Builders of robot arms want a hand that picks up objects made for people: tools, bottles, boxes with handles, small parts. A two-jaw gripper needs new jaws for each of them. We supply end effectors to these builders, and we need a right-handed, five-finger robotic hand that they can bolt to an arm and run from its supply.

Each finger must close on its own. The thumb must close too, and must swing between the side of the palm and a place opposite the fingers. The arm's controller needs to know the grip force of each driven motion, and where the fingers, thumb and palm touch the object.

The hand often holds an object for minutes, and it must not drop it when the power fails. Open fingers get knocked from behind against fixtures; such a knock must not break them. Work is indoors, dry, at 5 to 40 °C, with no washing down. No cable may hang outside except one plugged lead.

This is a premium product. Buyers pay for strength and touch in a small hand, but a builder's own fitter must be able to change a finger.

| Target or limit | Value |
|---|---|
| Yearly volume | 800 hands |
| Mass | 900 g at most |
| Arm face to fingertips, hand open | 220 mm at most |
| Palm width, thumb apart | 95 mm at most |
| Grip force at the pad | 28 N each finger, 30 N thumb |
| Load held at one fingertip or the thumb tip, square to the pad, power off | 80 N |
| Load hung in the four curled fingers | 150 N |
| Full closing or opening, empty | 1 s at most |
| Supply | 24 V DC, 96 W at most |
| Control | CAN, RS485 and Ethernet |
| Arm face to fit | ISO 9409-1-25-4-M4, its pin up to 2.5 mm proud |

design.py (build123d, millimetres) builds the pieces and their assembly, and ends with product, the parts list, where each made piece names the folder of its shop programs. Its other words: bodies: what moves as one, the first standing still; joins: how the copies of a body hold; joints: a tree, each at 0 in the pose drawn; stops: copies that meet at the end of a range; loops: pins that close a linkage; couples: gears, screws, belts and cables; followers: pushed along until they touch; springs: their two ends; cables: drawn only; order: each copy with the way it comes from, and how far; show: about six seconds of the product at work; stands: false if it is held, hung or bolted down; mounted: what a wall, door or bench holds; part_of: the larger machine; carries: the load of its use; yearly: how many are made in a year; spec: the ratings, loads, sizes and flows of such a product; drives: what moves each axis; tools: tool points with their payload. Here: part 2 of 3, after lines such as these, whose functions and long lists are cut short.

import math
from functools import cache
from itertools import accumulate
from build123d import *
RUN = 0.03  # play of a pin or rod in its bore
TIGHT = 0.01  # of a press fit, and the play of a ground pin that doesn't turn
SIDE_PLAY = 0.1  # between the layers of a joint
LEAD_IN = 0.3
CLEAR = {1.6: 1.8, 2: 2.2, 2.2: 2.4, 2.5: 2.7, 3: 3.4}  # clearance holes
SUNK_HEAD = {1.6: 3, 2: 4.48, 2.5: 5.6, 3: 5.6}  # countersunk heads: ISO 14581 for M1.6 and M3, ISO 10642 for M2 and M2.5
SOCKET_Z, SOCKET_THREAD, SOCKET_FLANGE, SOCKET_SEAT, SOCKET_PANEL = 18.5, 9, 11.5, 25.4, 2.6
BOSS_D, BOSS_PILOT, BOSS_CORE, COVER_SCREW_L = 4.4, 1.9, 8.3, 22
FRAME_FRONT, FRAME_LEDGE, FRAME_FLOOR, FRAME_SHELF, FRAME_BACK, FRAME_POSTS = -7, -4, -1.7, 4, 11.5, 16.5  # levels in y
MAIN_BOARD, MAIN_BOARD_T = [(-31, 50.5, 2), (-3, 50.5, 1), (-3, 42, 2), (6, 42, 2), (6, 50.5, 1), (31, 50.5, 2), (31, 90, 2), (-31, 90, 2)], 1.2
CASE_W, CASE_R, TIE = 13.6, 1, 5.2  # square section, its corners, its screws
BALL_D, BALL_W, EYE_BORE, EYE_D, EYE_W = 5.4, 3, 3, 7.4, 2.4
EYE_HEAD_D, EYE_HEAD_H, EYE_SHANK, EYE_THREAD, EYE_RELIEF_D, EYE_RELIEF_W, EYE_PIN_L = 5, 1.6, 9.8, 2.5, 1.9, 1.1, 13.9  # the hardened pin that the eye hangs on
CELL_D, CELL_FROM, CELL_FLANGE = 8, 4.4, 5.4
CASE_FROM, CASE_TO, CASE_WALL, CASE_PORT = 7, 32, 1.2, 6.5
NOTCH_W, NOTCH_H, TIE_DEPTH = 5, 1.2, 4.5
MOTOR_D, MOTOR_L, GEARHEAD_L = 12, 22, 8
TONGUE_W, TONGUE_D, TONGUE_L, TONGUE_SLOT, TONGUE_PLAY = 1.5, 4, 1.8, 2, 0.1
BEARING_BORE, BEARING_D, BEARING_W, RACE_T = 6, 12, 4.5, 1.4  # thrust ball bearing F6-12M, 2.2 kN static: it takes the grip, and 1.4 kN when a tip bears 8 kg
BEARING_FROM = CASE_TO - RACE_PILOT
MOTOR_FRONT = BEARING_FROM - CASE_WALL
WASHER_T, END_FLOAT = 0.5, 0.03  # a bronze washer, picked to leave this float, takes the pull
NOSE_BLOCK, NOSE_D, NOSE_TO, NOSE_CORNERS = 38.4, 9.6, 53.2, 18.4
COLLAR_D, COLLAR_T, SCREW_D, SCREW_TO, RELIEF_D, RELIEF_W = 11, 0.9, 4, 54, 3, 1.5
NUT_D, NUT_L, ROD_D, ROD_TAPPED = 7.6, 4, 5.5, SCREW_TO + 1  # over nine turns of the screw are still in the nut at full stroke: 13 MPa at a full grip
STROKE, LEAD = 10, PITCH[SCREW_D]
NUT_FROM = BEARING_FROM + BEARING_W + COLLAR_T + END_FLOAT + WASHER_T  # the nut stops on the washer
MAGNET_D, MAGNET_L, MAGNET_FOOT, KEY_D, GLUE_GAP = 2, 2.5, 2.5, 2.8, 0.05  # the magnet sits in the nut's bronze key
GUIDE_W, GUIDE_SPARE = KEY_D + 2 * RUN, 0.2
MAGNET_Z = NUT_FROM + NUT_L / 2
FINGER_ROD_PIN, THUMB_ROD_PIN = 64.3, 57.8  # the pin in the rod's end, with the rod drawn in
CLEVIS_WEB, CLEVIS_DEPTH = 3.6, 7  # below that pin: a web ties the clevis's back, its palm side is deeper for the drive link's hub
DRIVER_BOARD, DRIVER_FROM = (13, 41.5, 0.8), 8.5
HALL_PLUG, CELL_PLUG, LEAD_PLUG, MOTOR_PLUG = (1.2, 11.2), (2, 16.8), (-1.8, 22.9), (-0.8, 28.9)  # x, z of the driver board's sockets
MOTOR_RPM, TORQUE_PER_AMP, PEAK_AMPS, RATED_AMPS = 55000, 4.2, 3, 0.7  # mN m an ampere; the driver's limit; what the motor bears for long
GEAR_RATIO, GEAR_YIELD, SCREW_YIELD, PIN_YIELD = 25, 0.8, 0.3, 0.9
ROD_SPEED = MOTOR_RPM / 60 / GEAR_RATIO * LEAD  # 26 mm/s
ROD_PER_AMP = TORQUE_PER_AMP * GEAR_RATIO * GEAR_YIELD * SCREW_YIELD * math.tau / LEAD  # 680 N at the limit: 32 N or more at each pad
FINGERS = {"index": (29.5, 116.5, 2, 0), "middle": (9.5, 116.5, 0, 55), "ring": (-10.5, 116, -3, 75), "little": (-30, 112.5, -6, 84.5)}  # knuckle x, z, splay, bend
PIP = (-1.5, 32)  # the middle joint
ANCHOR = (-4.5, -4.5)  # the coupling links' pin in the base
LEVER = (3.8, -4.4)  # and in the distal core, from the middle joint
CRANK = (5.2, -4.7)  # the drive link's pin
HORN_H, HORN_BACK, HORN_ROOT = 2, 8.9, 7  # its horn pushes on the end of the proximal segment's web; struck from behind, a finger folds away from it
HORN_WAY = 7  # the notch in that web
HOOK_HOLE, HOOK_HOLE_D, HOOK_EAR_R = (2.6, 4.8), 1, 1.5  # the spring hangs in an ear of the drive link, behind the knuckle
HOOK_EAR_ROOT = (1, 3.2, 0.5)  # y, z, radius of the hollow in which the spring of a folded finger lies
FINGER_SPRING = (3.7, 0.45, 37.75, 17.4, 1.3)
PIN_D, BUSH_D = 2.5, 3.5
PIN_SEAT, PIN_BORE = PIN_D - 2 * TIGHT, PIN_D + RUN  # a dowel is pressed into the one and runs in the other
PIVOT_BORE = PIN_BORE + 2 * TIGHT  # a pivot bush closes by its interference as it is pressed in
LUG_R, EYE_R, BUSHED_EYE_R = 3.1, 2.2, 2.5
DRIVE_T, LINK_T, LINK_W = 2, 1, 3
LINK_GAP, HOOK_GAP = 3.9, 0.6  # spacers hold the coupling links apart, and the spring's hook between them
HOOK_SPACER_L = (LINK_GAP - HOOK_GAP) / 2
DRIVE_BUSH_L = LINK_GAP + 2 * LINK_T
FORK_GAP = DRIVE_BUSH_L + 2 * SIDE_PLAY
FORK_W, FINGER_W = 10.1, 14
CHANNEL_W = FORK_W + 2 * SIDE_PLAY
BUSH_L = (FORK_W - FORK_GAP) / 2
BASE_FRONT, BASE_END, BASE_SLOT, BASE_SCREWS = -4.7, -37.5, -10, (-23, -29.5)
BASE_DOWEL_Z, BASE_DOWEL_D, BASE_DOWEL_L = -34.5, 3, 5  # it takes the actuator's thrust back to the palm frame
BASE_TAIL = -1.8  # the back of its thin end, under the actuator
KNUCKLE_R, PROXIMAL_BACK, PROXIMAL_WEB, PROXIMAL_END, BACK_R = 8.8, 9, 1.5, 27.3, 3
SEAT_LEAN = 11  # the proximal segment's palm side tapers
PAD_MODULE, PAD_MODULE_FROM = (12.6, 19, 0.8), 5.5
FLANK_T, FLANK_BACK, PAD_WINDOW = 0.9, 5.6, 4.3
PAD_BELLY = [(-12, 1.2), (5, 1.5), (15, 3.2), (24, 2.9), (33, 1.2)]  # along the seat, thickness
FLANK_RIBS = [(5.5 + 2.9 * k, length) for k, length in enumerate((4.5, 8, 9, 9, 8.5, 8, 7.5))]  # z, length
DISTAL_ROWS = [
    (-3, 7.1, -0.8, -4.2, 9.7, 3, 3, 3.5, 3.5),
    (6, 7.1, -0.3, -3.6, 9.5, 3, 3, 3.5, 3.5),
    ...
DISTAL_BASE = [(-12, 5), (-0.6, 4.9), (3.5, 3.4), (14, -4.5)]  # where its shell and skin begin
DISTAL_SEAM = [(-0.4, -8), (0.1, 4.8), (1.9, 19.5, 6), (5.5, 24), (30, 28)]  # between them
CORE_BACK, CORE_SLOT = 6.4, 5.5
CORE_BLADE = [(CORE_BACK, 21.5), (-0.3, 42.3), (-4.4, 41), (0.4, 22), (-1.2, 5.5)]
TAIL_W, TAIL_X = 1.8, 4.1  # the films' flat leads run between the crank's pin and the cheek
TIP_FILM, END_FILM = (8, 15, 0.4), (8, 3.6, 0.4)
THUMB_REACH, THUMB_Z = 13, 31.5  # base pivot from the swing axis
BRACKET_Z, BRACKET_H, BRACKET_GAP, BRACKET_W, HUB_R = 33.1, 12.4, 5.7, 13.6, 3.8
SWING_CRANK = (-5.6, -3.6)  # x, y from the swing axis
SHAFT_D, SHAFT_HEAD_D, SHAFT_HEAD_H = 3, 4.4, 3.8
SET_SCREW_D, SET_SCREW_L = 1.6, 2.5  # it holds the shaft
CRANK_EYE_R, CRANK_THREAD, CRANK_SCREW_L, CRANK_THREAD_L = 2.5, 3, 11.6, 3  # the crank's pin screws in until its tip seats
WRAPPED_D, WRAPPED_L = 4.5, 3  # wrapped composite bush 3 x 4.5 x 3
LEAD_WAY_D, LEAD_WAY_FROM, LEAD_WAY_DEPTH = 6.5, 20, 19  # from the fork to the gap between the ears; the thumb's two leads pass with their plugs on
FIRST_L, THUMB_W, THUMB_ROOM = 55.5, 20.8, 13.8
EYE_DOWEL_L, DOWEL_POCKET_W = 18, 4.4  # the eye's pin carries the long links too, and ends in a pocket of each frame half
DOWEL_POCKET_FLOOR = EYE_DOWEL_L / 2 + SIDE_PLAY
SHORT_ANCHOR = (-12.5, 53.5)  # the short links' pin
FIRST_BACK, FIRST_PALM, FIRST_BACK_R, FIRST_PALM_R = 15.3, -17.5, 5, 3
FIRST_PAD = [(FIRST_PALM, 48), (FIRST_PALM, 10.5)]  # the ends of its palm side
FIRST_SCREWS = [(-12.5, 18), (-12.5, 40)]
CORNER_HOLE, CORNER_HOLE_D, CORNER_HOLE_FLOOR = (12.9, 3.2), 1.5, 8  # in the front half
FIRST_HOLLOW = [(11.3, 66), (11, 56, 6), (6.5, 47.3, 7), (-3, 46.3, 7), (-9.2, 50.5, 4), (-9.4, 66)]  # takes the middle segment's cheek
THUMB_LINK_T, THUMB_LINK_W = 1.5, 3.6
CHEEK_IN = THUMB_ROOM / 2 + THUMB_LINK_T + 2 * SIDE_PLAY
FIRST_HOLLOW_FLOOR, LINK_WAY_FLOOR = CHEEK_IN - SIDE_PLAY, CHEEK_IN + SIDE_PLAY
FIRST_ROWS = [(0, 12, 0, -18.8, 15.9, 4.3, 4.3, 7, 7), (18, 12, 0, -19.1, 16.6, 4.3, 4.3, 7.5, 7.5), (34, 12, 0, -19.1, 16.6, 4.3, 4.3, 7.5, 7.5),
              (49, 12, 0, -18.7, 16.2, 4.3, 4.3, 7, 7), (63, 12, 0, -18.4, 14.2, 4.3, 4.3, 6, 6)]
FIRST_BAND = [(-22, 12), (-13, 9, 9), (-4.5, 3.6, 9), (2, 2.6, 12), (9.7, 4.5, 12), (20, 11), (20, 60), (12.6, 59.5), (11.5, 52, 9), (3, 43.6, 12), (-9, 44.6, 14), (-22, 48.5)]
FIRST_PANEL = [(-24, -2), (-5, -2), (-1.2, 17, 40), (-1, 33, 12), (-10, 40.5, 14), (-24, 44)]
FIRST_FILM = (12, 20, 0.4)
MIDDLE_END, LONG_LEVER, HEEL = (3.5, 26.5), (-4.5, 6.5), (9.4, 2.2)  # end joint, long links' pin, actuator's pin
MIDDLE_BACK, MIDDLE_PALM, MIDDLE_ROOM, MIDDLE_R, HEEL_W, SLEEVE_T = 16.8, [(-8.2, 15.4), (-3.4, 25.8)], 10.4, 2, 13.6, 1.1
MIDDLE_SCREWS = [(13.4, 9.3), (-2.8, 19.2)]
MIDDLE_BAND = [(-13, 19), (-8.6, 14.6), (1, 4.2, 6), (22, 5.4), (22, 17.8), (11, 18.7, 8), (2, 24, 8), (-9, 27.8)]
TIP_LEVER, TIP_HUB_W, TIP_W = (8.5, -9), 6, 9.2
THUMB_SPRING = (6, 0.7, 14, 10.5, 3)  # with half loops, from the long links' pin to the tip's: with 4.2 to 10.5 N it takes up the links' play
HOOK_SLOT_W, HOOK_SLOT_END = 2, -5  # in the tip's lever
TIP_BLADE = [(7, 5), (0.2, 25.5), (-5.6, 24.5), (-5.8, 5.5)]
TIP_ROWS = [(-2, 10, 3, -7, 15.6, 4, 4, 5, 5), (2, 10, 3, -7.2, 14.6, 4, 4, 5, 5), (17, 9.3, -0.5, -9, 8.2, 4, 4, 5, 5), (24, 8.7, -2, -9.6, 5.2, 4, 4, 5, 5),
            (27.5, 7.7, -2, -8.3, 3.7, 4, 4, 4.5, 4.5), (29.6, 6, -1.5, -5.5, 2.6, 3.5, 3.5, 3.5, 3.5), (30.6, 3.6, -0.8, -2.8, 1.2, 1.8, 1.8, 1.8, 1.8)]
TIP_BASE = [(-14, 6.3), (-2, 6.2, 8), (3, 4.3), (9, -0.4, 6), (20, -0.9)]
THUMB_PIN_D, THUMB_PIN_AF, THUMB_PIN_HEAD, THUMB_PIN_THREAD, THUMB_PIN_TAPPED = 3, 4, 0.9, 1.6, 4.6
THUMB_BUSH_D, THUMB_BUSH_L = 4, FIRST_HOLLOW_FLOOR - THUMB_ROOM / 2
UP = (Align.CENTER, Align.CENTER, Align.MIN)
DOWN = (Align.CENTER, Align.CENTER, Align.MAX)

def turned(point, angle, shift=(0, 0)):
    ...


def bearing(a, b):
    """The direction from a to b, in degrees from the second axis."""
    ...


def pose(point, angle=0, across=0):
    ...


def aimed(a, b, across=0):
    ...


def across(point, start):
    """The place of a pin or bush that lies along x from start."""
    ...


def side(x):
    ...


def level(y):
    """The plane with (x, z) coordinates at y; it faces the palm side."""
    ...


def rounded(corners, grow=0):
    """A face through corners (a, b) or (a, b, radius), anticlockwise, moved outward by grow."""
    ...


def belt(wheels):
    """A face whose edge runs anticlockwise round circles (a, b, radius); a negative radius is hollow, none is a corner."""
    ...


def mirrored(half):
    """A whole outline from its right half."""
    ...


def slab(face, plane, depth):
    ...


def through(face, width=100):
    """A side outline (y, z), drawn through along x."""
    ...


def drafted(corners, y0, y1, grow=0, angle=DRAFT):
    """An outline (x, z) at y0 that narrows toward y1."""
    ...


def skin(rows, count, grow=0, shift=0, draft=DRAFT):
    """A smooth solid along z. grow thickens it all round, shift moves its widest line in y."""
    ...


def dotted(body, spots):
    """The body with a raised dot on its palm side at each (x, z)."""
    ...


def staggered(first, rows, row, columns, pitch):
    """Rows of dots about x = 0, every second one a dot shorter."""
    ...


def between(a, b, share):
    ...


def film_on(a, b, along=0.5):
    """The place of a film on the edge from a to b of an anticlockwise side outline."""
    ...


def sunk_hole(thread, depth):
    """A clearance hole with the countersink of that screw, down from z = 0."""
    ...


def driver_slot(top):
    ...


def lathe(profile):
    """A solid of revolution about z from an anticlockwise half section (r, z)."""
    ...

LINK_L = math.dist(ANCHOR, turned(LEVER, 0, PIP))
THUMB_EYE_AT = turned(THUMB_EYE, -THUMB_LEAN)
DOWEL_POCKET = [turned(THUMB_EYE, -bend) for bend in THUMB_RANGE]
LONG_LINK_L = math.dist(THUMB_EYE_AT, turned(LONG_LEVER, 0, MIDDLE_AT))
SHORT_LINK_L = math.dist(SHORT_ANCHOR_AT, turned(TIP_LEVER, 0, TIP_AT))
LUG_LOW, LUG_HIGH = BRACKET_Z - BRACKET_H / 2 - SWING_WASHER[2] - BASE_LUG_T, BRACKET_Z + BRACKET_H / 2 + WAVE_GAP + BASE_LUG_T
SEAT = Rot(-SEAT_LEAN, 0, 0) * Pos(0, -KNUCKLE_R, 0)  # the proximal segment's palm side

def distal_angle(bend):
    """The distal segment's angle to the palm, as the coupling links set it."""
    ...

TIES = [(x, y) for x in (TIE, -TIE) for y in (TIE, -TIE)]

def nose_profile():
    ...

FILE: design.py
def make_actuator_nose():
    with BuildPart() as nose:
        with BuildSketch(Plane.XZ):
            Polygon(*nose_profile(), align=None)
        revolve(axis=Axis.Z)
        Box(CASE_W, CASE_W, 200, mode=Mode.INTERSECT)
        with BuildSketch(level(CASE_W / 2)):  # the slot that keeps the nut from turning
            with Locations((0, MAGNET_Z + STROKE / 2)):
                SlotCenterToCenter(STROKE + 2 * GUIDE_SPARE, GUIDE_W, rotation=90)
        extrude(amount=CASE_W / 2, mode=Mode.SUBTRACT)
        with Locations(*[(x, y, NOSE_BLOCK) for x, y in TIES]):
            Hole(CLEAR[1.6] / 2)
    return nose.part


def lead_screw_profile():
    hub, collar, r = (BEARING_BORE - TIGHT) / 2, BEARING_FROM + BEARING_W, SCREW_D / 2
    neck = collar + COLLAR_T
    return [(0, BEARING_FROM), (hub - LEAD_IN, BEARING_FROM), (hub, BEARING_FROM + LEAD_IN), (hub, collar), (COLLAR_D / 2, collar), (COLLAR_D / 2, neck), (RELIEF_D / 2, neck),
            (RELIEF_D / 2, neck + RELIEF_W), (r, neck + RELIEF_W), (r, SCREW_TO - 0.4), (r - 0.4, SCREW_TO), (0, SCREW_TO)]


def make_lead_screw():
    with BuildPart() as screw:
        with BuildSketch(Plane.XZ):
            Polygon(*lead_screw_profile(), align=None)
        revolve(axis=Axis.Z)
        with Locations((0, 0, BEARING_FROM)):  # slot for the gearhead's tongue
            Box(TONGUE_W + TONGUE_PLAY, 10, TONGUE_SLOT, align=UP, mode=Mode.SUBTRACT)
    return screw.part


def push_rod_profile(pin):
    nut, rod = (NUT_D - 2 * RUN) / 2, (ROD_D - RUN) / 2
    return [(nut - 0.2, NUT_FROM), (nut, NUT_FROM + 0.2), (nut, NUT_FROM + NUT_L - 0.2), (nut - 0.2, NUT_FROM + NUT_L), (rod, NUT_FROM + NUT_L), (rod, pin)]


def bronze_rod(pin):
    """Nut, rod and ball-ended eye in one piece."""
    flank = push_rod_profile(pin)
    r = flank[-1][0]
    with BuildPart() as rod:
        with BuildSketch(Plane.XZ):
            with BuildLine():
                Polyline((0, pin + r), (0, NUT_FROM), *flank)
                RadiusArc((r, pin), (0, pin + r), -r)
            make_face()
        revolve(axis=Axis.Z)
        with Locations((0, 0, ROD_TAPPED)):
            Cylinder(SCREW_D / 2, ROD_TAPPED - NUT_FROM, align=DOWN, mode=Mode.SUBTRACT)
        with Locations(Pos(0, MAGNET_FOOT, MAGNET_Z) * Rot(-90, 0, 0)):
            Cylinder((KEY_D + GLUE_GAP) / 2, 3, align=UP, mode=Mode.SUBTRACT)
        add(pin_holes(PIN_BORE, (0, pin)), mode=Mode.SUBTRACT)
    return rod.part


def make_push_rod():
    with BuildPart() as rod:
        add(bronze_rod(FINGER_ROD_PIN))
        for depth, y in ((CLEVIS_WEB, 0), (CLEVIS_DEPTH, -ROD_D)):
            with BuildSketch(Plane.XY.offset(FINGER_ROD_PIN - depth)):
                with Locations((0, y)):
                    SlotCenterToCenter(2 * ROD_D, DRIVE_T + SIDE_PLAY, rotation=90)
            extrude(amount=depth + ROD_D, mode=Mode.SUBTRACT)
    return rod.part


def make_thumb_push_rod():
    return bronze_rod(THUMB_ROD_PIN)


def make_nut_key():
    return ring(MAGNET_D + GLUE_GAP, KEY_D, MAGNET_L)


def eye_pin_profile():
    r, stud, neck, head = (EYE_BORE - TIGHT) / 2, EYE_THREAD / 2, EYE_RELIEF_D / 2, EYE_HEAD_D / 2
    return [(0, -EYE_PIN_L), (stud - 0.3, -EYE_PIN_L), (stud, 0.3 - EYE_PIN_L), (stud, -EYE_SHANK - EYE_RELIEF_W), (neck, -EYE_SHANK - EYE_RELIEF_W), (neck, -EYE_SHANK),
            (r - 0.15, -EYE_SHANK), (r, 0.15 - EYE_SHANK), (r, 0), (head, 0), (head, EYE_HEAD_H), (0, EYE_HEAD_H)]


def make_eye_pin():
    with BuildPart() as pin:
        with BuildSketch(Plane.XZ):
            Polygon(*eye_pin_profile(), align=None)
        revolve(axis=Axis.Z)
        add(driver_slot(EYE_HEAD_H), mode=Mode.SUBTRACT)
    return pin.part


def make_driver_board():
    with BuildPart() as board:
        with BuildSketch():
            RectangleRounded(*DRIVER_BOARD[:2], 1)
        extrude(amount=DRIVER_BOARD[2])
    return board.part


def make_gear_motor():
    r, front, joint = (MOTOR_D - RUN) / 2, MOTOR_FRONT, MOTOR_FRONT - GEARHEAD_L
    with BuildPart() as motor:
        add(lathe([(0, front - MOTOR_L), (r - 0.4, front - MOTOR_L), (r, front - MOTOR_L + 0.4), (r, joint - 0.2), (r - 0.2, joint), (r, joint + 0.2),
                   (r, front), (TONGUE_D / 2 + RUN, front), (TONGUE_D / 2 + RUN, front - 4), (0, front - 4)]))
    return motor.part


def make_motor_shaft():
    with BuildPart() as shaft:
        with Locations((0, 0, BEARING_FROM - 0.1)):
            Cylinder(TONGUE_D / 2, CASE_WALL + 3.85, align=DOWN)
            with BuildSketch(Plane.XY.offset(BEARING_FROM - 0.1)):
                Circle(TONGUE_D / 2)
                Rectangle(TONGUE_W, TONGUE_D + 1, mode=Mode.INTERSECT)
        extrude(amount=TONGUE_L + 0.1)
    return shaft.part


def ring(bore, outside, length):
    with BuildPart() as part:
        Cylinder(outside / 2, length, align=UP)
        Hole(bore / 2)
    return part.part


def make_shaft_race():
    """With the balls and their cage."""
    return ring(BEARING_BORE, BEARING_D - 0.2, BEARING_W - RACE_T)


def make_housing_race():
    return ring(BEARING_BORE + 0.2, BEARING_D, RACE_T)


def make_load_cell():
    with BuildPart() as cell:
        with BuildSketch(Plane.XY.offset(CELL_FLANGE)):
            RectangleRounded(CASE_W, CASE_W, CASE_R)
        extrude(amount=CASE_FROM - CELL_FLANGE)
        with Locations((0, 0, CELL_FROM)):
            Cylinder(CELL_D / 2, CELL_FLANGE - CELL_FROM, align=UP)
        with BuildSketch(Plane.XZ):
            Circle(EYE_D / 2)
            Rectangle(BALL_D, CELL_FROM, align=(Align.CENTER, Align.MIN))
        extrude(amount=EYE_W / 2, both=True)
        Sphere((BALL_D + TIGHT) / 2, rotation=(90, 0, 0), mode=Mode.SUBTRACT)
        with Locations(*[Pos(x, y, CELL_FLANGE) * Rot(180, 0, 0) for x, y in TIES]):
            add(sunk_hole(1.6, 2), mode=Mode.SUBTRACT)
    return cell.part


def make_eye_ball():
    with BuildPart() as ball:
        Sphere(BALL_D / 2, rotation=(90, 0, 0))
        Box(10, BALL_W, 10, mode=Mode.INTERSECT)
        Cylinder((EYE_BORE + TIGHT) / 2, 10, rotation=(90, 0, 0), mode=Mode.SUBTRACT)
    return ball.part


# ================================================================ finger
def pin_holes(d, *points):
    """Holes through the piece along x, at points (y, z)."""
    return [across(p, -30) * Solid.make_cylinder(d / 2, 60) for p in points]


def fork_slot(end, way):
    """The gap between a fork's lugs, round at its end."""
    return slab(belt([(0, end + way * z, FORK_GAP / 2) for z in (FORK_GAP / 2, 30)]), level(15), 30)


def make_finger_base():
    with BuildPart() as base:
        with BuildSketch(Plane.YZ):
            add(belt([(BASE_FRONT, BASE_END), (BASE_TAIL, BASE_END), (BASE_TAIL + 2.2, -29, -2.2), (0, -24.5), (3, -14.5, -3), (-1, -9.5, 2.5), (0, 0, LUG_R),
                      (*ANCHOR, BUSHED_EYE_R), (BASE_FRONT - 2.2, -9.6, -2.2)]))
        extrude(amount=FORK_W / 2, both=True)
        add(fork_slot(BASE_SLOT, 1), mode=Mode.SUBTRACT)
        add(pin_holes(BUSH_D, (0, 0), ANCHOR), mode=Mode.SUBTRACT)
        with Locations(*[Pos(0, BASE_FRONT, z) * Rot(90, 0, 0) for z in BASE_SCREWS]):
            Hole(1.25)
        with Locations(Pos(0, BASE_FRONT, BASE_DOWEL_Z) * Rot(90, 0, 0)):
            Hole(BASE_DOWEL_D / 2 - TIGHT)
    return base.part


def bush_profile(bore, seat, length):
    outer = seat / 2 + TIGHT
    return [(bore / 2, 0), (outer, 0), (outer, length - 0.2), (outer - 0.2, length), (bore / 2, length)]


def plain_bush(bore, seat, length):
    with BuildPart() as bush:
        with BuildSketch(Plane.XZ):
            Polygon(*bush_profile(bore, seat, length), align=None)
        revolve(axis=Axis.Z)
    return bush.part


def make_pivot_bush():
    return plain_bush(PIVOT_BORE, BUSH_D, BUSH_L)


def make_drive_bush():
    return plain_bush(PIN_BORE, BUSH_D, DRIVE_BUSH_L)


def make_link_spacer():
    return plain_bush(PIN_BORE, BUSH_D, LINK_GAP)


def make_hook_spacer():
    return plain_bush(PIN_BORE, BUSH_D, HOOK_SPACER_L)


def flat_link(outline, thickness, holes):
    with BuildPart() as link:
        with BuildSketch():
            add(outline)
            for point, d in holes:
                with Locations(point):
                    Circle(d / 2, mode=Mode.SUBTRACT)
        extrude(amount=thickness)
    return link.part


DRIVE_HOLES, HOOK_HOLES = [((0, 0), BUSH_D), (CRANK, PIN_SEAT)], [(HOOK_HOLE, HOOK_HOLE_D)]
LINK_HOLES = [((0, 0), PIN_SEAT), ((0, LINK_L), PIN_SEAT)]


def make_drive_link():
    y, z, r = HOOK_EAR_ROOT
    outline = belt([(0, 0, 2.8), (*CRANK, EYE_R), (HORN_BACK, -HORN_H), (HORN_BACK, 0), (HORN_ROOT, 0), (*HOOK_HOLE, HOOK_EAR_R), (y, z, -r)])
    return flat_link(outline, DRIVE_T, DRIVE_HOLES + HOOK_HOLES)


def dog_bone(length, width, r0, r1):
    """A straight link with an eye at each end."""
    waist = width / 2 + 4
    return belt([(0, 0, r0), (waist, 4.4, -4), (waist, length - 4.4, -4), (0, length, r1), (-waist, length - 4.4, -4), (-waist, 4.4, -4)])


def make_coupling_link():
    return flat_link(dog_bone(LINK_L, LINK_W, EYE_R, EYE_R), LINK_T, LINK_HOLES)


def hook_ends(a, rim_r, b, eye_r):
    """The ends of a spring that is hooked over a dowel or ear of radius rim_r at a, and round a dowel at b that has spacers or an eye of radius eye_r beside the hook."""
    way = bearing(a, b)
    return turned((0, rim_r + 0.25), way, a), turned((0, -eye_r), way, b)


def coil(spring, ends):
    outside, wire, *_ = spring
    return ring(outside - 2 * wire, outside, math.dist(*ends))


def spring_ends(bend):
    """A finger's spring runs, in the proximal segment, from the drive link's ear to the coupling links' pin."""
    return hook_ends(HOOK_HOLE, HOOK_EAR_R, turned(LEVER, distal_angle(bend) - bend, PIP), BUSH_D / 2)


def make_spring(finger):
    return coil(FINGER_SPRING, spring_ends(FINGERS[finger][3]))


def proximal_outline():
    hollow = turned((-KNUCKLE_R - 2.2, 26.6), -SEAT_LEAN)
    return belt([(0, 0, KNUCKLE_R), (PROXIMAL_BACK - 2.5, -5, 2.5), (PROXIMAL_BACK, PROXIMAL_END), (*PIP, 3.2), (*hollow, -2.2)])


def make_proximal_frame():
    half, back = FINGER_W / 2, PROXIMAL_BACK
    with BuildPart() as frame:
        with BuildSketch(Plane.YZ):
            add(proximal_outline())
        extrude(amount=half, both=True)
        with BuildSketch(Plane.XY):  # the channel's section
            add(rounded(mirrored([(half, -15), (half, back, BACK_R)])))
            with Locations((0, back - PROXIMAL_WEB)):
                Rectangle(CHANNEL_W, 30, align=(Align.CENTER, Align.MAX), mode=Mode.SUBTRACT)
        extrude(amount=50, both=True, mode=Mode.INTERSECT)
        with BuildSketch(level(0)):  # the drive link's horn bears on the end of this notch
            with Locations((0, -15)):
                RectangleRounded(HORN_WAY, 30, 2)
        extrude(amount=-back, mode=Mode.SUBTRACT)
        add(pin_holes(PIN_SEAT, (0, 0), PIP), mode=Mode.SUBTRACT)
    return frame.part


PAD_MODULE_PLACE = SEAT * Pos(0, 0, PAD_MODULE_FROM + PAD_MODULE[1] / 2) * Rot(90, 0, 0)


@cache
def proximal_pad_forms():
    half = FINGER_W / 2 + FLANK_T
    with BuildPart() as outside:
        for z, thickness in PAD_BELLY:
            with BuildSketch(Plane(SEAT).offset(z)):
                with Locations((0, -thickness)):
                    RectangleRounded(2 * half, 30, 1.2 + thickness * 0.8, align=(Align.CENTER, Align.MIN))
        loft()
        edge = belt([(-14, 6), (0, 0, KNUCKLE_R - 0.5), (FLANK_BACK + 2, -5), (FLANK_BACK + 2, PROXIMAL_END), (-14, PROXIMAL_END)])
        add(through(edge), mode=Mode.INTERSECT)
        with Locations((0, 0, PAD_WINDOW)):  # window for the finger base
            Box(CHANNEL_W, 40, 30, align=DOWN, mode=Mode.SUBTRACT)
        for x in (half, -half):  # ribbed flanks
            with BuildSketch(side(x)):
                for z, length in FLANK_RIBS:
                    with Locations(turned((-KNUCKLE_R + 0.6, z), -SEAT_LEAN)):
                        with Locations(Rot(0, 0, -28) * Pos(length / 2, 0)):
                            SlotOverall(length, 1.6)
            extrude(amount=0.4, both=True, mode=Mode.SUBTRACT)
        add(pin_holes(3.6, (0, 0)), mode=Mode.SUBTRACT)
    with BuildPart() as room:
        with Locations(SEAT):
            Box(FINGER_W, 30, 80, align=(Align.CENTER, Align.MIN, Align.CENTER))
        with Locations(PAD_MODULE_PLACE):
            Box(*PAD_MODULE, align=UP)
    return dotted(outside.part.solid(), staggered(6.8, 10, 2.1, 3, 3.4)), room.part


def make_proximal_pad():
    outside, room = proximal_pad_forms()
    with BuildPart() as pad:
        add(outside)
        add(room, mode=Mode.SUBTRACT)
        split(bisect_by=level(FLANK_BACK), keep=Keep.TOP)
    return pad.part


def core_outline():
    return belt([(0, 0, LUG_R), (*LEVER, BUSHED_EYE_R), (CORE_BACK, -1), *CORE_BLADE])


def make_distal_core():
    with BuildPart() as core:
        with BuildSketch(Plane.YZ):
            add(core_outline())
        extrude(amount=FORK_W / 2, both=True)
        add(fork_slot(CORE_SLOT, -1), mode=Mode.SUBTRACT)
        add(pin_holes(BUSH_D, (0, 0), LEVER), mode=Mode.SUBTRACT)
    return core.part


FINGER_FILMS = [(TIP_FILM, film_on(*CORE_BLADE[2:4], 0.45)), (END_FILM, film_on(*CORE_BLADE[1:3]))]


@cache
def distal_body():
    return skin(DISTAL_ROWS, 34)


def distal_zone():
    """What the distal shell takes of the segment; the skin has the rest."""
    return through(rounded([DISTAL_SEAM[1], *DISTAL_BASE[2:], (30, -4.5), *DISTAL_SEAM[:1:-1]]))


@cache
def distal_shell_forms():
    with BuildPart() as room:
        add(drafted([(-FORK_W / 2, -10), (FORK_W / 2, -10), (FORK_W / 2, 35), (-FORK_W / 2, 35)], CORE_BACK, -4, angle=-0.7))
    return distal_body(), room.part


def make_distal_shell():
    outside, room = distal_shell_forms()
    with BuildPart() as shell:
        add(outside)
        add(distal_zone(), mode=Mode.INTERSECT)
        add(room, mode=Mode.SUBTRACT)
    return shell.part


def with_films(core, films, tails, x=0):
    """The room for a core with its films, and for their leads along the edges in tails."""
    with BuildPart() as room:
        add(core)
        for a, b in tails:
            with Locations(film_on(a, b) * Pos(x, 0, 0)):
                Box(TAIL_W, math.dist(a, b) + 2, 2 * TIP_FILM[2])
        for size, place in films:
            with Locations(place):
                Box(size[0], size[1], 2 * size[2])
    return room.part


@cache
def fingertip_forms():
    with BuildPart() as outside:
        add(distal_body())
        add(through(rounded([*DISTAL_BASE[:2], *DISTAL_SEAM[1:], (30, 60), (-12, 60)])), mode=Mode.INTERSECT)
    return dotted(outside.part.solid(), staggered(26.5, 7, 2.1, 3, 3.4)), with_films(through(core_outline(), FORK_W), FINGER_FILMS, [(between(*CORE_BLADE[2:4], 0.8), CORE_BLADE[3]), CORE_BLADE[3:]], TAIL_X)


def make_fingertip_skin():
    outside, room = fingertip_forms()
    with BuildPart() as tip:
        add(outside)
        add(room, mode=Mode.SUBTRACT)
    return tip.part


# ================================================================ thumb
BRACKET_PIVOT = (THUMB_REACH, THUMB_Z)
BRACKET_EYE = turned(THUMB_EYE_AT, 0, BRACKET_PIVOT)
LEAD_WAY_PLACE = Pos(0, LEAD_WAY_FROM, BRACKET_Z) * Rot(-90, 0, 0)

def make_swing_bracket():
    low, high, half = BRACKET_Z - BRACKET_H / 2, BRACKET_Z + BRACKET_H / 2, BRACKET_W / 2
    with BuildPart() as bracket:
        with BuildSketch(Plane.YZ):
            add(belt([(-10, low), (11, low), (*BRACKET_EYE, 2.8), (*BRACKET_PIVOT, 3.6), (7.5, high), (-10, high)]))
            with Locations((3 - 10, BRACKET_Z)):  # the swing actuator's rod lies between the ears
                RectangleRounded(20, BRACKET_GAP, 2.2, mode=Mode.SUBTRACT)
        extrude(amount=half + 2, both=True)
        with BuildSketch():
            add(belt([(half, 25), (-half, 25), (-half, 6), (-half - 1.9, 0.9, -2.6), (*SWING_CRANK, CRANK_EYE_R), (0, 0, HUB_R), (half, 5.5)]))
            with Locations((0, 22)):  # and the bending actuator's eye in the fork
                SlotOverall(24, BALL_W + SIDE_PLAY, rotation=90, mode=Mode.SUBTRACT)
        extrude(amount=60, mode=Mode.INTERSECT)
        with Locations((0, 0, high)):
            Hole(WRAPPED_D / 2)
        with Locations((*SWING_CRANK, high)):
            Hole(PIN_D / 2, depth=CRANK_SCREW_L)
            Hole(CRANK_THREAD / 2, depth=BRACKET_H / 2)
        with Locations(LEAD_WAY_PLACE):
            add(lathe([(0, -LEAD_WAY_DEPTH), (LEAD_WAY_D / 2, 0.3 * LEAD_WAY_D - LEAD_WAY_DEPTH), (LEAD_WAY_D / 2, 0), (0, 0)]), mode=Mode.SUBTRACT)
        add(pin_holes(WRAPPED_D, BRACKET_PIVOT) + pin_holes(EYE_BORE - 2 * TIGHT, BRACKET_EYE), mode=Mode.SUBTRACT)
    return bracket.part


def make_swing_shaft():
    r, head, length = (SHAFT_D - RUN) / 2, SHAFT_HEAD_D / 2, LUG_HIGH - LUG_LOW
    with BuildPart() as shaft:
        with BuildSketch(Plane.XZ):
            with BuildLine():
                Polyline((0, SHAFT_HEAD_H), (0, -length), (r - 0.3, -length), (r, 0.5 - length), (r, 0), (head, 0), (head, SHAFT_HEAD_H - head))
                RadiusArc((head, SHAFT_HEAD_H - head), (0, SHAFT_HEAD_H), -head)
            make_face()
        revolve(axis=Axis.Z)
    return shaft.part


def crank_screw_profile():
    r, thread_r = (PIN_D - RUN) / 2, CRANK_THREAD / 2
    return [(0, -CRANK_SCREW_L), (r - 0.2, -CRANK_SCREW_L), (r, 0.2 - CRANK_SCREW_L), (r, -CRANK_THREAD_L - 0.3), (thread_r, -CRANK_THREAD_L), (thread_r, -0.3), (thread_r - 0.3, 0), (0, 0)]


def make_crank_screw():
    with BuildPart() as pin:
        with BuildSketch(Plane.XZ):
            Polygon(*crank_screw_profile(), align=None)
        revolve(axis=Axis.Z)
        add(driver_slot(0), mode=Mode.SUBTRACT)
    return pin.part


def first_section():
    """Across the first segment's frame."""
    return rounded(mirrored([(THUMB_W / 2, FIRST_PALM, FIRST_PALM_R), (THUMB_W / 2, FIRST_BACK, FIRST_BACK_R)]))


def first_outline():
    return belt([(0, 0, 3.9), (8.5, -1.5), (FIRST_BACK, 2.8), (FIRST_BACK, 51), (13.6, 60.8), (11.5, 60.8), (8.6, 58.4, -2.6), (0, FIRST_L, 3.8),
                 (-6.7, 53, -2.2), (*SHORT_ANCHOR, 3), *FIRST_PAD, (-11, 2.7)])


def first_half(way):
    """One side of the first segment's frame: 1 has the screws' heads, -1 their threads."""
    (y0, z0), (y1, z1) = FIRST_SCREWS
    with BuildPart() as half:
        with BuildSketch(Plane.YZ):
            add(first_outline())
        extrude(amount=THUMB_W / 2)
        add(slab(first_section(), Plane.XY.offset(-10), 80), mode=Mode.INTERSECT)
        with BuildSketch(Plane.YZ):  # room for the actuator
            add(rounded([(-22, -8), (14.1, -8), (14.1, 51), (12.5, 60.3), (12.5, 66), (-22, 66), (-22, 47), (-15.9, 47), (-15.9, z1 + 3, 2.2), (y1 + 3, z1 + 3, 2.9),
                         (y1 + 3, z1 - 3, 2.9), (-15.9, z1 - 3, 2.2), (-15.9, z0 + 3, 2.2), (y0 + 3, z0 + 3, 2.9), (y0 + 3, z0 - 3, 2.9), (-15.9, z0 - 3, 2.2), (-15.9, 11), (-22, 11)]))
        extrude(amount=THUMB_ROOM / 2, mode=Mode.SUBTRACT)
        with BuildSketch(Plane.YZ):  # and for the long link
            add(belt([(7.2, -6, 3.2), (5.6, 3, 3.2), (-7.6, 58, 3.2)]))
        extrude(amount=LINK_WAY_FLOOR, mode=Mode.SUBTRACT)
        with BuildSketch(Plane.YZ):  # and for the end of that link's pin
            add(belt([(*at, DOWEL_POCKET_W / 2) for at in DOWEL_POCKET]))
        extrude(amount=DOWEL_POCKET_FLOOR, mode=Mode.SUBTRACT)
        add(slab(rounded(FIRST_HOLLOW[::-1]), side(FIRST_HOLLOW_FLOOR), 5), mode=Mode.SUBTRACT)
        add(pin_holes(THUMB_PIN_D, (0, 0), SHORT_ANCHOR) + pin_holes(THUMB_BUSH_D, (0, FIRST_L)), mode=Mode.SUBTRACT)
        if way > 0:
            add([across(p, THUMB_W / 2) * sunk_hole(2, 12) for p in FIRST_SCREWS], mode=Mode.SUBTRACT)
            with Locations(across(CORNER_HOLE, CORNER_HOLE_FLOOR)):
                Cylinder(CORNER_HOLE_D / 2, THUMB_W, align=UP, mode=Mode.SUBTRACT)
        else:
            add(pin_holes(2, *FIRST_SCREWS), mode=Mode.SUBTRACT)
            mirror(about=Plane.YZ, mode=Mode.REPLACE)
    return half.part


def make_thumb_frame_front():
    return first_half(1)


def make_thumb_frame_rear():
    return first_half(-1)


def make_thumb_bush():
    return plain_bush(THUMB_PIN_D, THUMB_BUSH_D, THUMB_BUSH_L)


FIRST_FILM_PLACE = film_on(*FIRST_PAD)


@cache
def thumb_sleeve_forms():
    with BuildPart() as outside:
        add(skin(FIRST_ROWS, 10, draft=0))
        add(through(rounded(FIRST_BAND)), mode=Mode.INTERSECT)
        for way in (1, -1):  # a shallow panel on each flank
            loft([side(way * (FIRST_ROWS[0][1] + x)) * rounded(FIRST_PANEL, grow) for x, grow in ((0.2, 0.8), (-0.6, -0.4))], ruled=True, mode=Mode.SUBTRACT)
    with BuildPart() as room:
        add(slab(first_section(), Plane.XY.offset(-10), 80))
        add(through(rounded([(-30, -10), (FIRST_BACK + 1, -10), (FIRST_BACK + 1, 45.2), (12, 70), (-30, 70)])), mode=Mode.INTERSECT)
    return outside.part, with_films(room.part, [(FIRST_FILM, FIRST_FILM_PLACE)], [FIRST_PAD])


def make_thumb_sleeve():
    outside, room = thumb_sleeve_forms()
    with BuildPart() as sleeve:
        add(outside)
        add(room, mode=Mode.SUBTRACT)
    return sleeve.part


def middle_wedge(grow):
    """The middle segment between its palm side and its back, with rounded edges."""
    (y0, z0), (y1, z1) = MIDDLE_PALM
    lean = (y1 - y0) / (z1 - z0)
    with BuildPart() as wedge:
        add(through(rounded([(y0 - lean * (z0 + 8), -8), (MIDDLE_BACK, -8), (MIDDLE_BACK, 36), (y0 + lean * (36 - z0), 36)], grow), THUMB_W + 2 * grow))
        fillet(wedge.edges().filter_by(lambda e: abs(e.tangent_at().Z) > 0.5), MIDDLE_R + grow)
    return wedge.part


def middle_half(way):
    (y0, z0), (y1, z1) = MIDDLE_SCREWS
    outline = belt([(-0.7, 1.6, 5.3), (6, -2.8, -2.1), (10.2, -2.5, 1.9), (14.4, 3.2, -2.2), (MIDDLE_BACK, 5.6), (MIDDLE_BACK, 19.8), (12.6, 24.5, -4), (*MIDDLE_END, 4),
                    *MIDDLE_PALM[::-1], (-9.5, 9.1, -3.3), (*LONG_LEVER, EYE_R)])
    with BuildPart() as half:
        with BuildSketch(Plane.YZ):
            add(outline)
        extrude(amount=THUMB_W / 2)
        add(middle_wedge(0), mode=Mode.INTERSECT)
        with BuildSketch(Plane.YZ):  # the first segment's lug and the long link lie inside the cheek
            add(rounded([(-14, -8), (6.4, -8), (6.4, 0.2, 2.2), (0.5, 10.2, 3), (-14, 13.5)]))
        extrude(amount=CHEEK_IN, mode=Mode.SUBTRACT)
        room = rounded([(-14, -8), (22, -8), (22, 6.2), (y0 - 2.6, 6.2, 2.5), (y0 - 2.6, z0 + 2.6, 2.5), (15.3, z0 + 2.6, 2.2), (15.3, 34), (-8, 34), (-8, 24.2), (-3.2, 22.2),
                        (y1 + 2.5, z1 + 2, 2.4), (y1 + 2.5, z1 - 2.5, 2.4), (-14, z1 - 2.5)])
        with BuildSketch(Plane.YZ):  # room for the short links
            add(room)
        extrude(amount=MIDDLE_ROOM / 2, mode=Mode.SUBTRACT)
        with BuildSketch(side(MIDDLE_ROOM / 2)):  # bosses beside the tip's hub and the rod end
            with Locations(MIDDLE_END):
                Circle(EYE_R)
        extrude(amount=(TIP_HUB_W - MIDDLE_ROOM) / 2 + SIDE_PLAY)
        with BuildSketch(side(MIDDLE_ROOM / 2)):
            add(belt([(*HEEL, EYE_R), (y0, z0, EYE_R)]))
            add(outline, mode=Mode.INTERSECT)
        extrude(amount=(ROD_D - MIDDLE_ROOM) / 2 + SIDE_PLAY)
        add(slab(rounded([(6.4, -7), (22, -7), (22, 5), (6.4, 5, 2.2)]), side(HEEL_W / 2), 5), mode=Mode.SUBTRACT)  # the heel stands back
        add(pin_holes(THUMB_PIN_D, (0, 0)) + pin_holes(PIN_SEAT, LONG_LEVER, HEEL, MIDDLE_END), mode=Mode.SUBTRACT)
        if way > 0:
            add([across(p, THUMB_W / 2) * sunk_hole(2, 12) for p in MIDDLE_SCREWS], mode=Mode.SUBTRACT)
        else:
            add(pin_holes(2, *MIDDLE_SCREWS), mode=Mode.SUBTRACT)
            mirror(about=Plane.YZ, mode=Mode.REPLACE)
    return half.part


def make_thumb_middle_front():
    return middle_half(1)


def make_thumb_middle_rear():
    return middle_half(-1)


MIDDLE_FILM_PLACE = film_on(*MIDDLE_PALM[::-1])


@cache
def middle_sleeve_forms():
    with BuildPart() as outside:
        add(middle_wedge(SLEEVE_T))
        add(through(rounded(MIDDLE_BAND)), mode=Mode.INTERSECT)
    return dotted(outside.part.solid(), staggered(17.5, 4, 2.2, 5, 3.2)), with_films(middle_wedge(0), [(END_FILM, MIDDLE_FILM_PLACE)], [MIDDLE_PALM[::-1]])


def make_middle_sleeve():
    outside, room = middle_sleeve_forms()
    with BuildPart() as sleeve:
        add(outside)
        add(room, mode=Mode.SUBTRACT)
    return sleeve.part


def tip_outline():
    return belt([(0, 0, 3.4), (2.9, -7.9, -3), (*TIP_LEVER, EYE_R), *TIP_BLADE])


def make_thumb_tip_core():
    with BuildPart() as core:
        with BuildSketch(Plane.YZ):
            add(tip_outline())
        extrude(amount=TIP_HUB_W / 2, both=True)
        add(through(tip_outline() & rounded([(-10, 4.5), (12, 4.5), (12, 40), (-10, 40)]), TIP_W))
        add(slab(belt([(0, z, HOOK_SLOT_W / 2) for z in (HOOK_SLOT_END - HOOK_SLOT_W / 2, -20)]), level(15), 30), mode=Mode.SUBTRACT)
        add(pin_holes(BUSH_D, (0, 0)) + pin_holes(PIN_BORE, TIP_LEVER), mode=Mode.SUBTRACT)
    return core.part


THUMB_SPRING_ENDS = hook_ends(LONG_LEVER, PIN_D / 2, turned(TIP_LEVER, 0, MIDDLE_END), EYE_R)


def make_thumb_spring():
    return coil(THUMB_SPRING, THUMB_SPRING_ENDS)


THUMB_FILMS = [(TIP_FILM, film_on(*TIP_BLADE[2:4], 0.42)), (END_FILM, film_on(*TIP_BLADE[1:3]))]
TIP_FILM_WAY = (TIP_FILM, film_on(*TIP_BLADE[2:4], 0.7))  # the film's pocket runs out to the skin's mouth


@cache
def thumb_tip_forms():
    with BuildPart() as outside:
        add(skin(TIP_ROWS, 30))
        add(through(rounded(TIP_BASE + [(20, 40), (-14, 40)])), mode=Mode.INTERSECT)
    return dotted(outside.part.solid(), staggered(9, 7, 2.2, 4, 3.2)), with_films(through(tip_outline(), TIP_W), THUMB_FILMS + [TIP_FILM_WAY], [])


def make_thumb_tip_skin():
    outside, room = thumb_tip_forms()
    with BuildPart() as tip:
        add(outside)
        add(room, mode=Mode.SUBTRACT)
    return tip.part


LONG_LINK_HOLES = [((0, 0), EYE_BORE + RUN), ((0, LONG_LINK_L), PIN_BORE)]
SHORT_LINK_HOLES = [((0, 0), THUMB_PIN_D), ((0, SHORT_LINK_L), PIN_SEAT)]


def make_long_link():
    return flat_link(dog_bone(LONG_LINK_L, THUMB_LINK_W, 2.5, EYE_R), THUMB_LINK_T, LONG_LINK_HOLES)


def make_short_link():
    """Bowed, to pass the long links' pin."""
    return flat_link(belt([(0, 0, 2.7), (3.5, 8.6, -4.3), (0, SHORT_LINK_L, EYE_R), (0.4, 8.2, 4.3)]), THUMB_LINK_T, SHORT_LINK_HOLES)


def make_thumb_pin():
    r = (THUMB_PIN_D - RUN) / 2
    with BuildPart() as pin:
        with BuildSketch():
            RegularPolygon(THUMB_PIN_AF / 2, 6, major_radius=False)
        extrude(amount=THUMB_PIN_HEAD)
        add(lathe([(0, -THUMB_W), (r - 0.15, -THUMB_W), (r, 0.15 - THUMB_W), (r, 0), (0, 0)]))
        with Locations(Pos(0, 0, -THUMB_W) * Rot(180, 0, 0)):
            Hole(THUMB_PIN_THREAD / 2, depth=THUMB_PIN_TAPPED)
    return pin.part


# ================================================================ standard parts
def hex_socket(key, depth, top):
    return slab(rounded([turned((key / math.sqrt(3), 0), 60 * k) for k in range(6)]), Plane.XY.offset(top - depth), depth)


def screw(d, length, head_d, head_h, key, crown=0.1):
    """A screw with a round head that stands on z = 0."""
    with BuildPart() as part:
        add(lathe([(0, -length), (0.38 * d, -length), (d / 2, 0.12 * d - length), (d / 2, 0), (head_d / 2, 0), (head_d / 2, head_h * (1 - crown)),
                   (head_d / 2 - head_h * crown, head_h), (0, head_h)]))
        add(hex_socket(key, 0.55 * head_h, head_h), mode=Mode.SUBTRACT)
    return part.part


def sunk_screw(d, length, key):
    head = SUNK_HEAD[d] / 2
    with BuildPart() as part:
        add(lathe([(0, -length), (0.38 * d, -length), (d / 2, 0.12 * d - length), (d / 2, d / 2 - head), (head, 0), (0, 0)]))
        add(hex_socket(key, 0.4 * d, 0), mode=Mode.SUBTRACT)
    return part.part


def make_set_screw():
    r = SET_SCREW_D / 2
    with BuildPart() as part:
        add(lathe([(0, -SET_SCREW_L), (r - 0.2, -SET_SCREW_L), (r, 0.2 - SET_SCREW_L), (r, 0), (0, 0)]))
        add(hex_socket(0.7, 1, 0), mode=Mode.SUBTRACT)
    return part.part


def make_cover_screw():
    with BuildPart() as part:
        add(lathe([(0, -COVER_SCREW_L), (0.2, -COVER_SCREW_L), (1.1, 1.8 - COVER_SCREW_L), (1.1, 0), (2.1, 0), (2.1, 1), (1.4, 1.8), (0, 1.8)]))
        with Locations((0, 0, 1.8)):
            Box(2.2, 0.5, 1, align=DOWN, mode=Mode.SUBTRACT)
            Box(0.5, 2.2, 1, align=DOWN, mode=Mode.SUBTRACT)
    return part.part


def dowel(d, length):
    with BuildPart() as pin:
        Cylinder(d / 2, length, align=UP)
        chamfer(pin.edges().filter_by(GeomType.CIRCLE), 0.06 * d)
    return pin.part


def film(size):
    with BuildPart() as sensor:
        Box(*size, align=UP)
    return sensor.part


def make_wrist_socket():
    """A push-pull panel socket with ten contacts; its flange bears on z = 0."""
    r = SOCKET_THREAD / 2
    with BuildPart() as socket:
        add(lathe([(0, -11), (3, -11), (3, -8.5), (r, -8.5), (r, 0), (SOCKET_FLANGE / 2, 0), (SOCKET_FLANGE / 2, 0.6), (r, 1.2), (3.5, 1.2), (3.5, -4), (0, -4)]))
        with Locations((0, 0, -4)):
            Cylinder(2.7, 2.5, align=UP)
        with Locations((0, 0, -1.5)):
            with PolarLocations(1.9, 8), Locations((0, 0)):
                Hole(0.3, depth=2)
            with GridLocations(1.4, 0, 2, 1):
                Hole(0.3, depth=2)
    return socket.part


def make_socket_nut():
    with BuildPart() as nut:
        with BuildSketch():
            RegularPolygon(5.5, 6, major_radius=False)
            Circle(SOCKET_THREAD / 2, mode=Mode.SUBTRACT)
        extrude(amount=2)
    return nut.part


# ================================================================ where each copy sits, and how it gets there
PLACES, BODIES = {}, {"palm": []}
JOINS, JOINTS, STOPS, LOOPS, COUPLES, FOLLOWERS, DRIVES, SPRINGS, CABLES = ([] for _ in range(9))
X, Y, Z = (1, 0, 0), (0, 1, 0), (0, 0, 1)
AGAINST_X, AGAINST_Y, AGAINST_Z = (-1, 0, 0), (0, -1, 0), (0, 0, -1)
PLUG_Y, DRIVER_TOP = FRAME_POSTS + MAIN_BOARD_T + 0.8, CASE_W / 2 + DRIVER_BOARD[2]
# the leads inside; flat ones have their thickness as d
FLEX, MOTOR_LEAD, RIBBON = {"d": 0.3, "finish": "black plastic"}, {"d": 0.6, "finish": "red plastic"}, {"d": 0.8, "finish": "black plastic"}
POWER_WIRES = [{"d": 1.2, "finish": "red plastic"}, {"d": 1.2, "finish": "black plastic"}]


def fit(piece, body, place):
    """Sets one copy of the piece on that body, and gives its name."""
    PLACES.setdefault(piece, []).append(place)
    name = f"{piece}-{len(PLACES[piece])}"
    BODIES.setdefault(body, []).append(name)
    return name


def copies(piece, shape):
    return [place * shape for place in PLACES[piece]]


def point(place, *at):
    return list((place * Pos(*at or (0, 0, 0))).position)


def heading(place, way):
    return list(Vector(point(place, *way)) - Vector(point(place)))


def put(names, place=None, way=Z, travel=30):
    step = {"put": names if isinstance(names, list) else [names]}
    return step | {"from": heading(place, way), "travel": travel} if place else step


def join(how, piece, *others):
    JOINS.extend([piece, other, how] for other in others)


def hinge(name, on, moves, place, span=None, axis=X):
    JOINTS.append({"name": name, "type": "hinge", "on": on, "moves": moves, "at": point(place), "axis": heading(place, axis)} | ({"range": list(span)} if span else {}))


def close_loop(a, b, place):
    LOOPS.append({"between": [a, b], "at": point(place), "axis": heading(place, X)})


def cross_pin(length, body, place, at):
    return fit(f"Dowel {PIN_D}x{length}", body, place * across(at, -length / 2))


def hook_on(piece, bodies, place, ends):
    """A spring between two bodies."""
    spring = fit(piece, bodies[0], place * aimed(*ends))
    SPRINGS.append({"copy": spring} | {end: [body, point(place, 0, *at)] for end, body, at in zip(("from", "to"), bodies, ends)})
    return spring


def run(body, place, *points):
    return [(body, Vector(point(place, *at))) for at in points]


def cable(kind, *runs):
    """A lead through the runs' points; at each it heads from the one before to the one after."""
    bodies, points = zip(*[station for stations in runs for station in stations])
    legs = [b - a for a, b in zip(points, points[1:])]
    ways = [legs[0], *[a / a.length ** 2 + b / b.length ** 2 for a, b in zip(legs, legs[1:])], legs[-1]]
    CABLES.append(kind | {"through": [[body, list(at), list(way.normalized())] for body, at, way in zip(bodies, points, ways)]})


def in_plane(x, *points):
    return [(x, *at) for at in points]


def bow(a, b, slack):
    """From a to b over a crest that makes the way so much longer."""
    span = math.dist(a, b)
    return a, turned((math.sqrt((span + slack) ** 2 - span ** 2) / 2, span / 2), bearing(a, b), a), b


def from_plug(plug, *points):
    """A lead leaves a socket of the main board, and goes on through the points."""
    x, z, way = plug
    return run("palm", Location(), *[(u, PLUG_Y, v) for u, v in (turned((0, out), way, (x, z)) for out in (2, 3.5))], *points)


def to_driver(body, place):
    """And passes over the driver board's first sockets to its own."""
    return run(body, place, *in_plane(LEAD_PLUG[0], (DRIVER_TOP + 2.7, 10), (DRIVER_TOP + 2.4, 16), (DRIVER_TOP + 0.8, LEAD_PLUG[1] - 2)))


def swept(angles, span):
    """The range of a joint that follows a driven one."""
    values = [angles(span[0] + (span[1] - span[0]) * k / 20) - angles(0) for k in range(21)]
    return [round(min(values) - 0.3, 1), round(max(values) + 0.3, 1)]


def fit_actuator(name, on, plane, eye, pin, span, finger):
    """An actuator in the plane's (y, z) from its eye to the pin that it drives; pin(angle) is where that lies as the driven joint turns."""
    place = plane * aimed(eye, pin(0)) * Rot(0, 0, 0 if finger else 180)
    out = math.dist(eye, pin(0)) - (FINGER_ROD_PIN if finger else THUMB_ROD_PIN)
    rod_place, eye_place = place * Pos(0, 0, out), place * Rot(0, 0, 0 if finger else 90)
    case_body, rod_body, screw_body = f"{name} actuator", f"{name} rod", f"{name} screw"
    lead_screw, shaft = fit("Lead screw", screw_body, place), fit("Motor shaft", screw_body, place)
    races = [fit("Shaft race", screw_body, place * Pos(0, 0, BEARING_FROM + RACE_T)), fit("Housing race", case_body, place * Pos(0, 0, BEARING_FROM))]
    washer = fit("Thrust washer", case_body, place * Pos(0, 0, NUT_FROM - WASHER_T))
    case, nose, motor = (fit(piece, case_body, place) for piece in ("Actuator case", "Actuator nose", "Gear motor"))
    cell, ball = fit("Load cell", case_body, eye_place), fit("Eye ball", on, eye_place)
    rod = fit("Push rod" if finger else "Thumb push rod", rod_body, rod_place)
    key, magnet = (fit(piece, rod_body, rod_place * Pos(0, MAGNET_FOOT, MAGNET_Z) * Rot(-90, 0, 0)) for piece in ("Nut key", "Sensor magnet"))
    board = fit("Driver board", case_body, place * Pos(0, CASE_W / 2, DRIVER_FROM + DRIVER_BOARD[1] / 2) * Rot(-90, 0, 0))
    ties = [fit("Nose screw", case_body, place * Pos(x, y, NOSE_BLOCK)) for x, y in TIES]
    cell_screws = [fit("Small sunk screw", case_body, place * Pos(x, y, CELL_FLANGE) * Rot(180, 0, 0)) for x, y in TIES]
    join("glue", case, motor, board)
    join("glue", key, magnet, rod)
    hinge(f"{name} actuator", on, case_body, plane * pose(eye), swept(lambda a: bearing(eye, pin(a)), span))
    JOINTS.append({"name": f"{name} rod", "type": "slide", "on": case_body, "moves": rod_body, "at": point(rod_place, 0, 0, MAGNET_Z), "axis": heading(place, Z),
                   "range": [-out, STROKE - out]})
    hinge(f"{name} screw", case_body, screw_body, place * Pos(0, 0, BEARING_FROM + BEARING_W / 2), axis=Z)
    COUPLES.append({"follows": f"{name} screw", "drive": f"{name} rod", "ratio": -360 / LEAD, "between": [lead_screw, rod]})
    notch = CASE_FROM + NOTCH_H / 2
    cable(MOTOR_LEAD, run(case_body, place, *in_plane(1.8, (3, notch), (6.5, notch), (DRIVER_TOP + 1.7, notch + 0.6), (DRIVER_TOP + 2.6, 10.5), (DRIVER_TOP + 2.4, 22)),
                          (MOTOR_PLUG[0], DRIVER_TOP + 0.9, MOTOR_PLUG[1] - 2)))
    cable(FLEX, run(case_body, place, *in_plane(0.4, (3, notch), (6.5, notch), (DRIVER_TOP + 0.4, notch + 0.5), (DRIVER_TOP + 0.8, HALL_PLUG[1] - 1.7))))
    cable(FLEX, run(case_body, place, *in_plane(-1.2, (3, notch - 0.3), (6.5, notch - 0.3), (DRIVER_TOP + 1.3, notch + 0.5), (DRIVER_TOP + 2, 10)),
                    (0.6, DRIVER_TOP + 1.9, 12.8), (CELL_PLUG[0], DRIVER_TOP + 0.8, CELL_PLUG[1] - 2)))
    angles = [span[0] + (span[1] - span[0]) * k / 100 for k in range(101)]
    levers = [(math.dist(eye, pin(b)) - math.dist(eye, pin(a))) / math.radians(b - a) for a, b in zip(angles, angles[1:])]
    per_amp = ROD_PER_AMP * PIN_YIELD * min(levers) / 1000  # torques hold at the stroke's shortest lever, the speed at its mean one
    DRIVES.append({"joint": name, "by": [motor, shaft], "peak": round(PEAK_AMPS * per_amp, 2), "rated": round(RATED_AMPS * per_amp, 2),
                   "speed": round(math.degrees(ROD_SPEED * len(levers) / sum(levers)))})
    steps = [put(lead_screw), put(races, place, AGAINST_Z, 6), put(washer, place, Z, 20), put(rod, place, Z, 20), put(nose, place, Z, 48),
             put(key, place, Y, 6), put(magnet, place, Y, 6),
             put(case, place, AGAINST_Z, 6), put(ties, place, Z, 10), put([motor, shaft], place, AGAINST_Z, 28), put([cell, ball], place, AGAINST_Z, 6),
             put(cell_screws, place, AGAINST_Z, 6), put(board, place, Y, 5)]
    return place, steps


def fit_bushes(body, place, housing, inner, *pins):
    pairs = [[fit("Pivot bush", body, place * pose(at) * Rot(0, 0, turn) * Pos(inner + BUSH_L, 0, 0) * Rot(0, -90, 0)) for at in pins] for turn in (0, 180)]
    join("press", housing, *pairs[0], *pairs[1])
    return [put(bushes, place, way, 5) for bushes, way in zip(pairs, (X, AGAINST_X))]


def fit_films(body, place, core, films):
    names = [fit(piece, body, place * spot) for piece, (_, spot) in zip(("Tip film", "End film"), films)]
    join("glue", core, *names)
    return [put(name, place * spot, Z, 3) for name, (_, spot) in zip(names, films)]
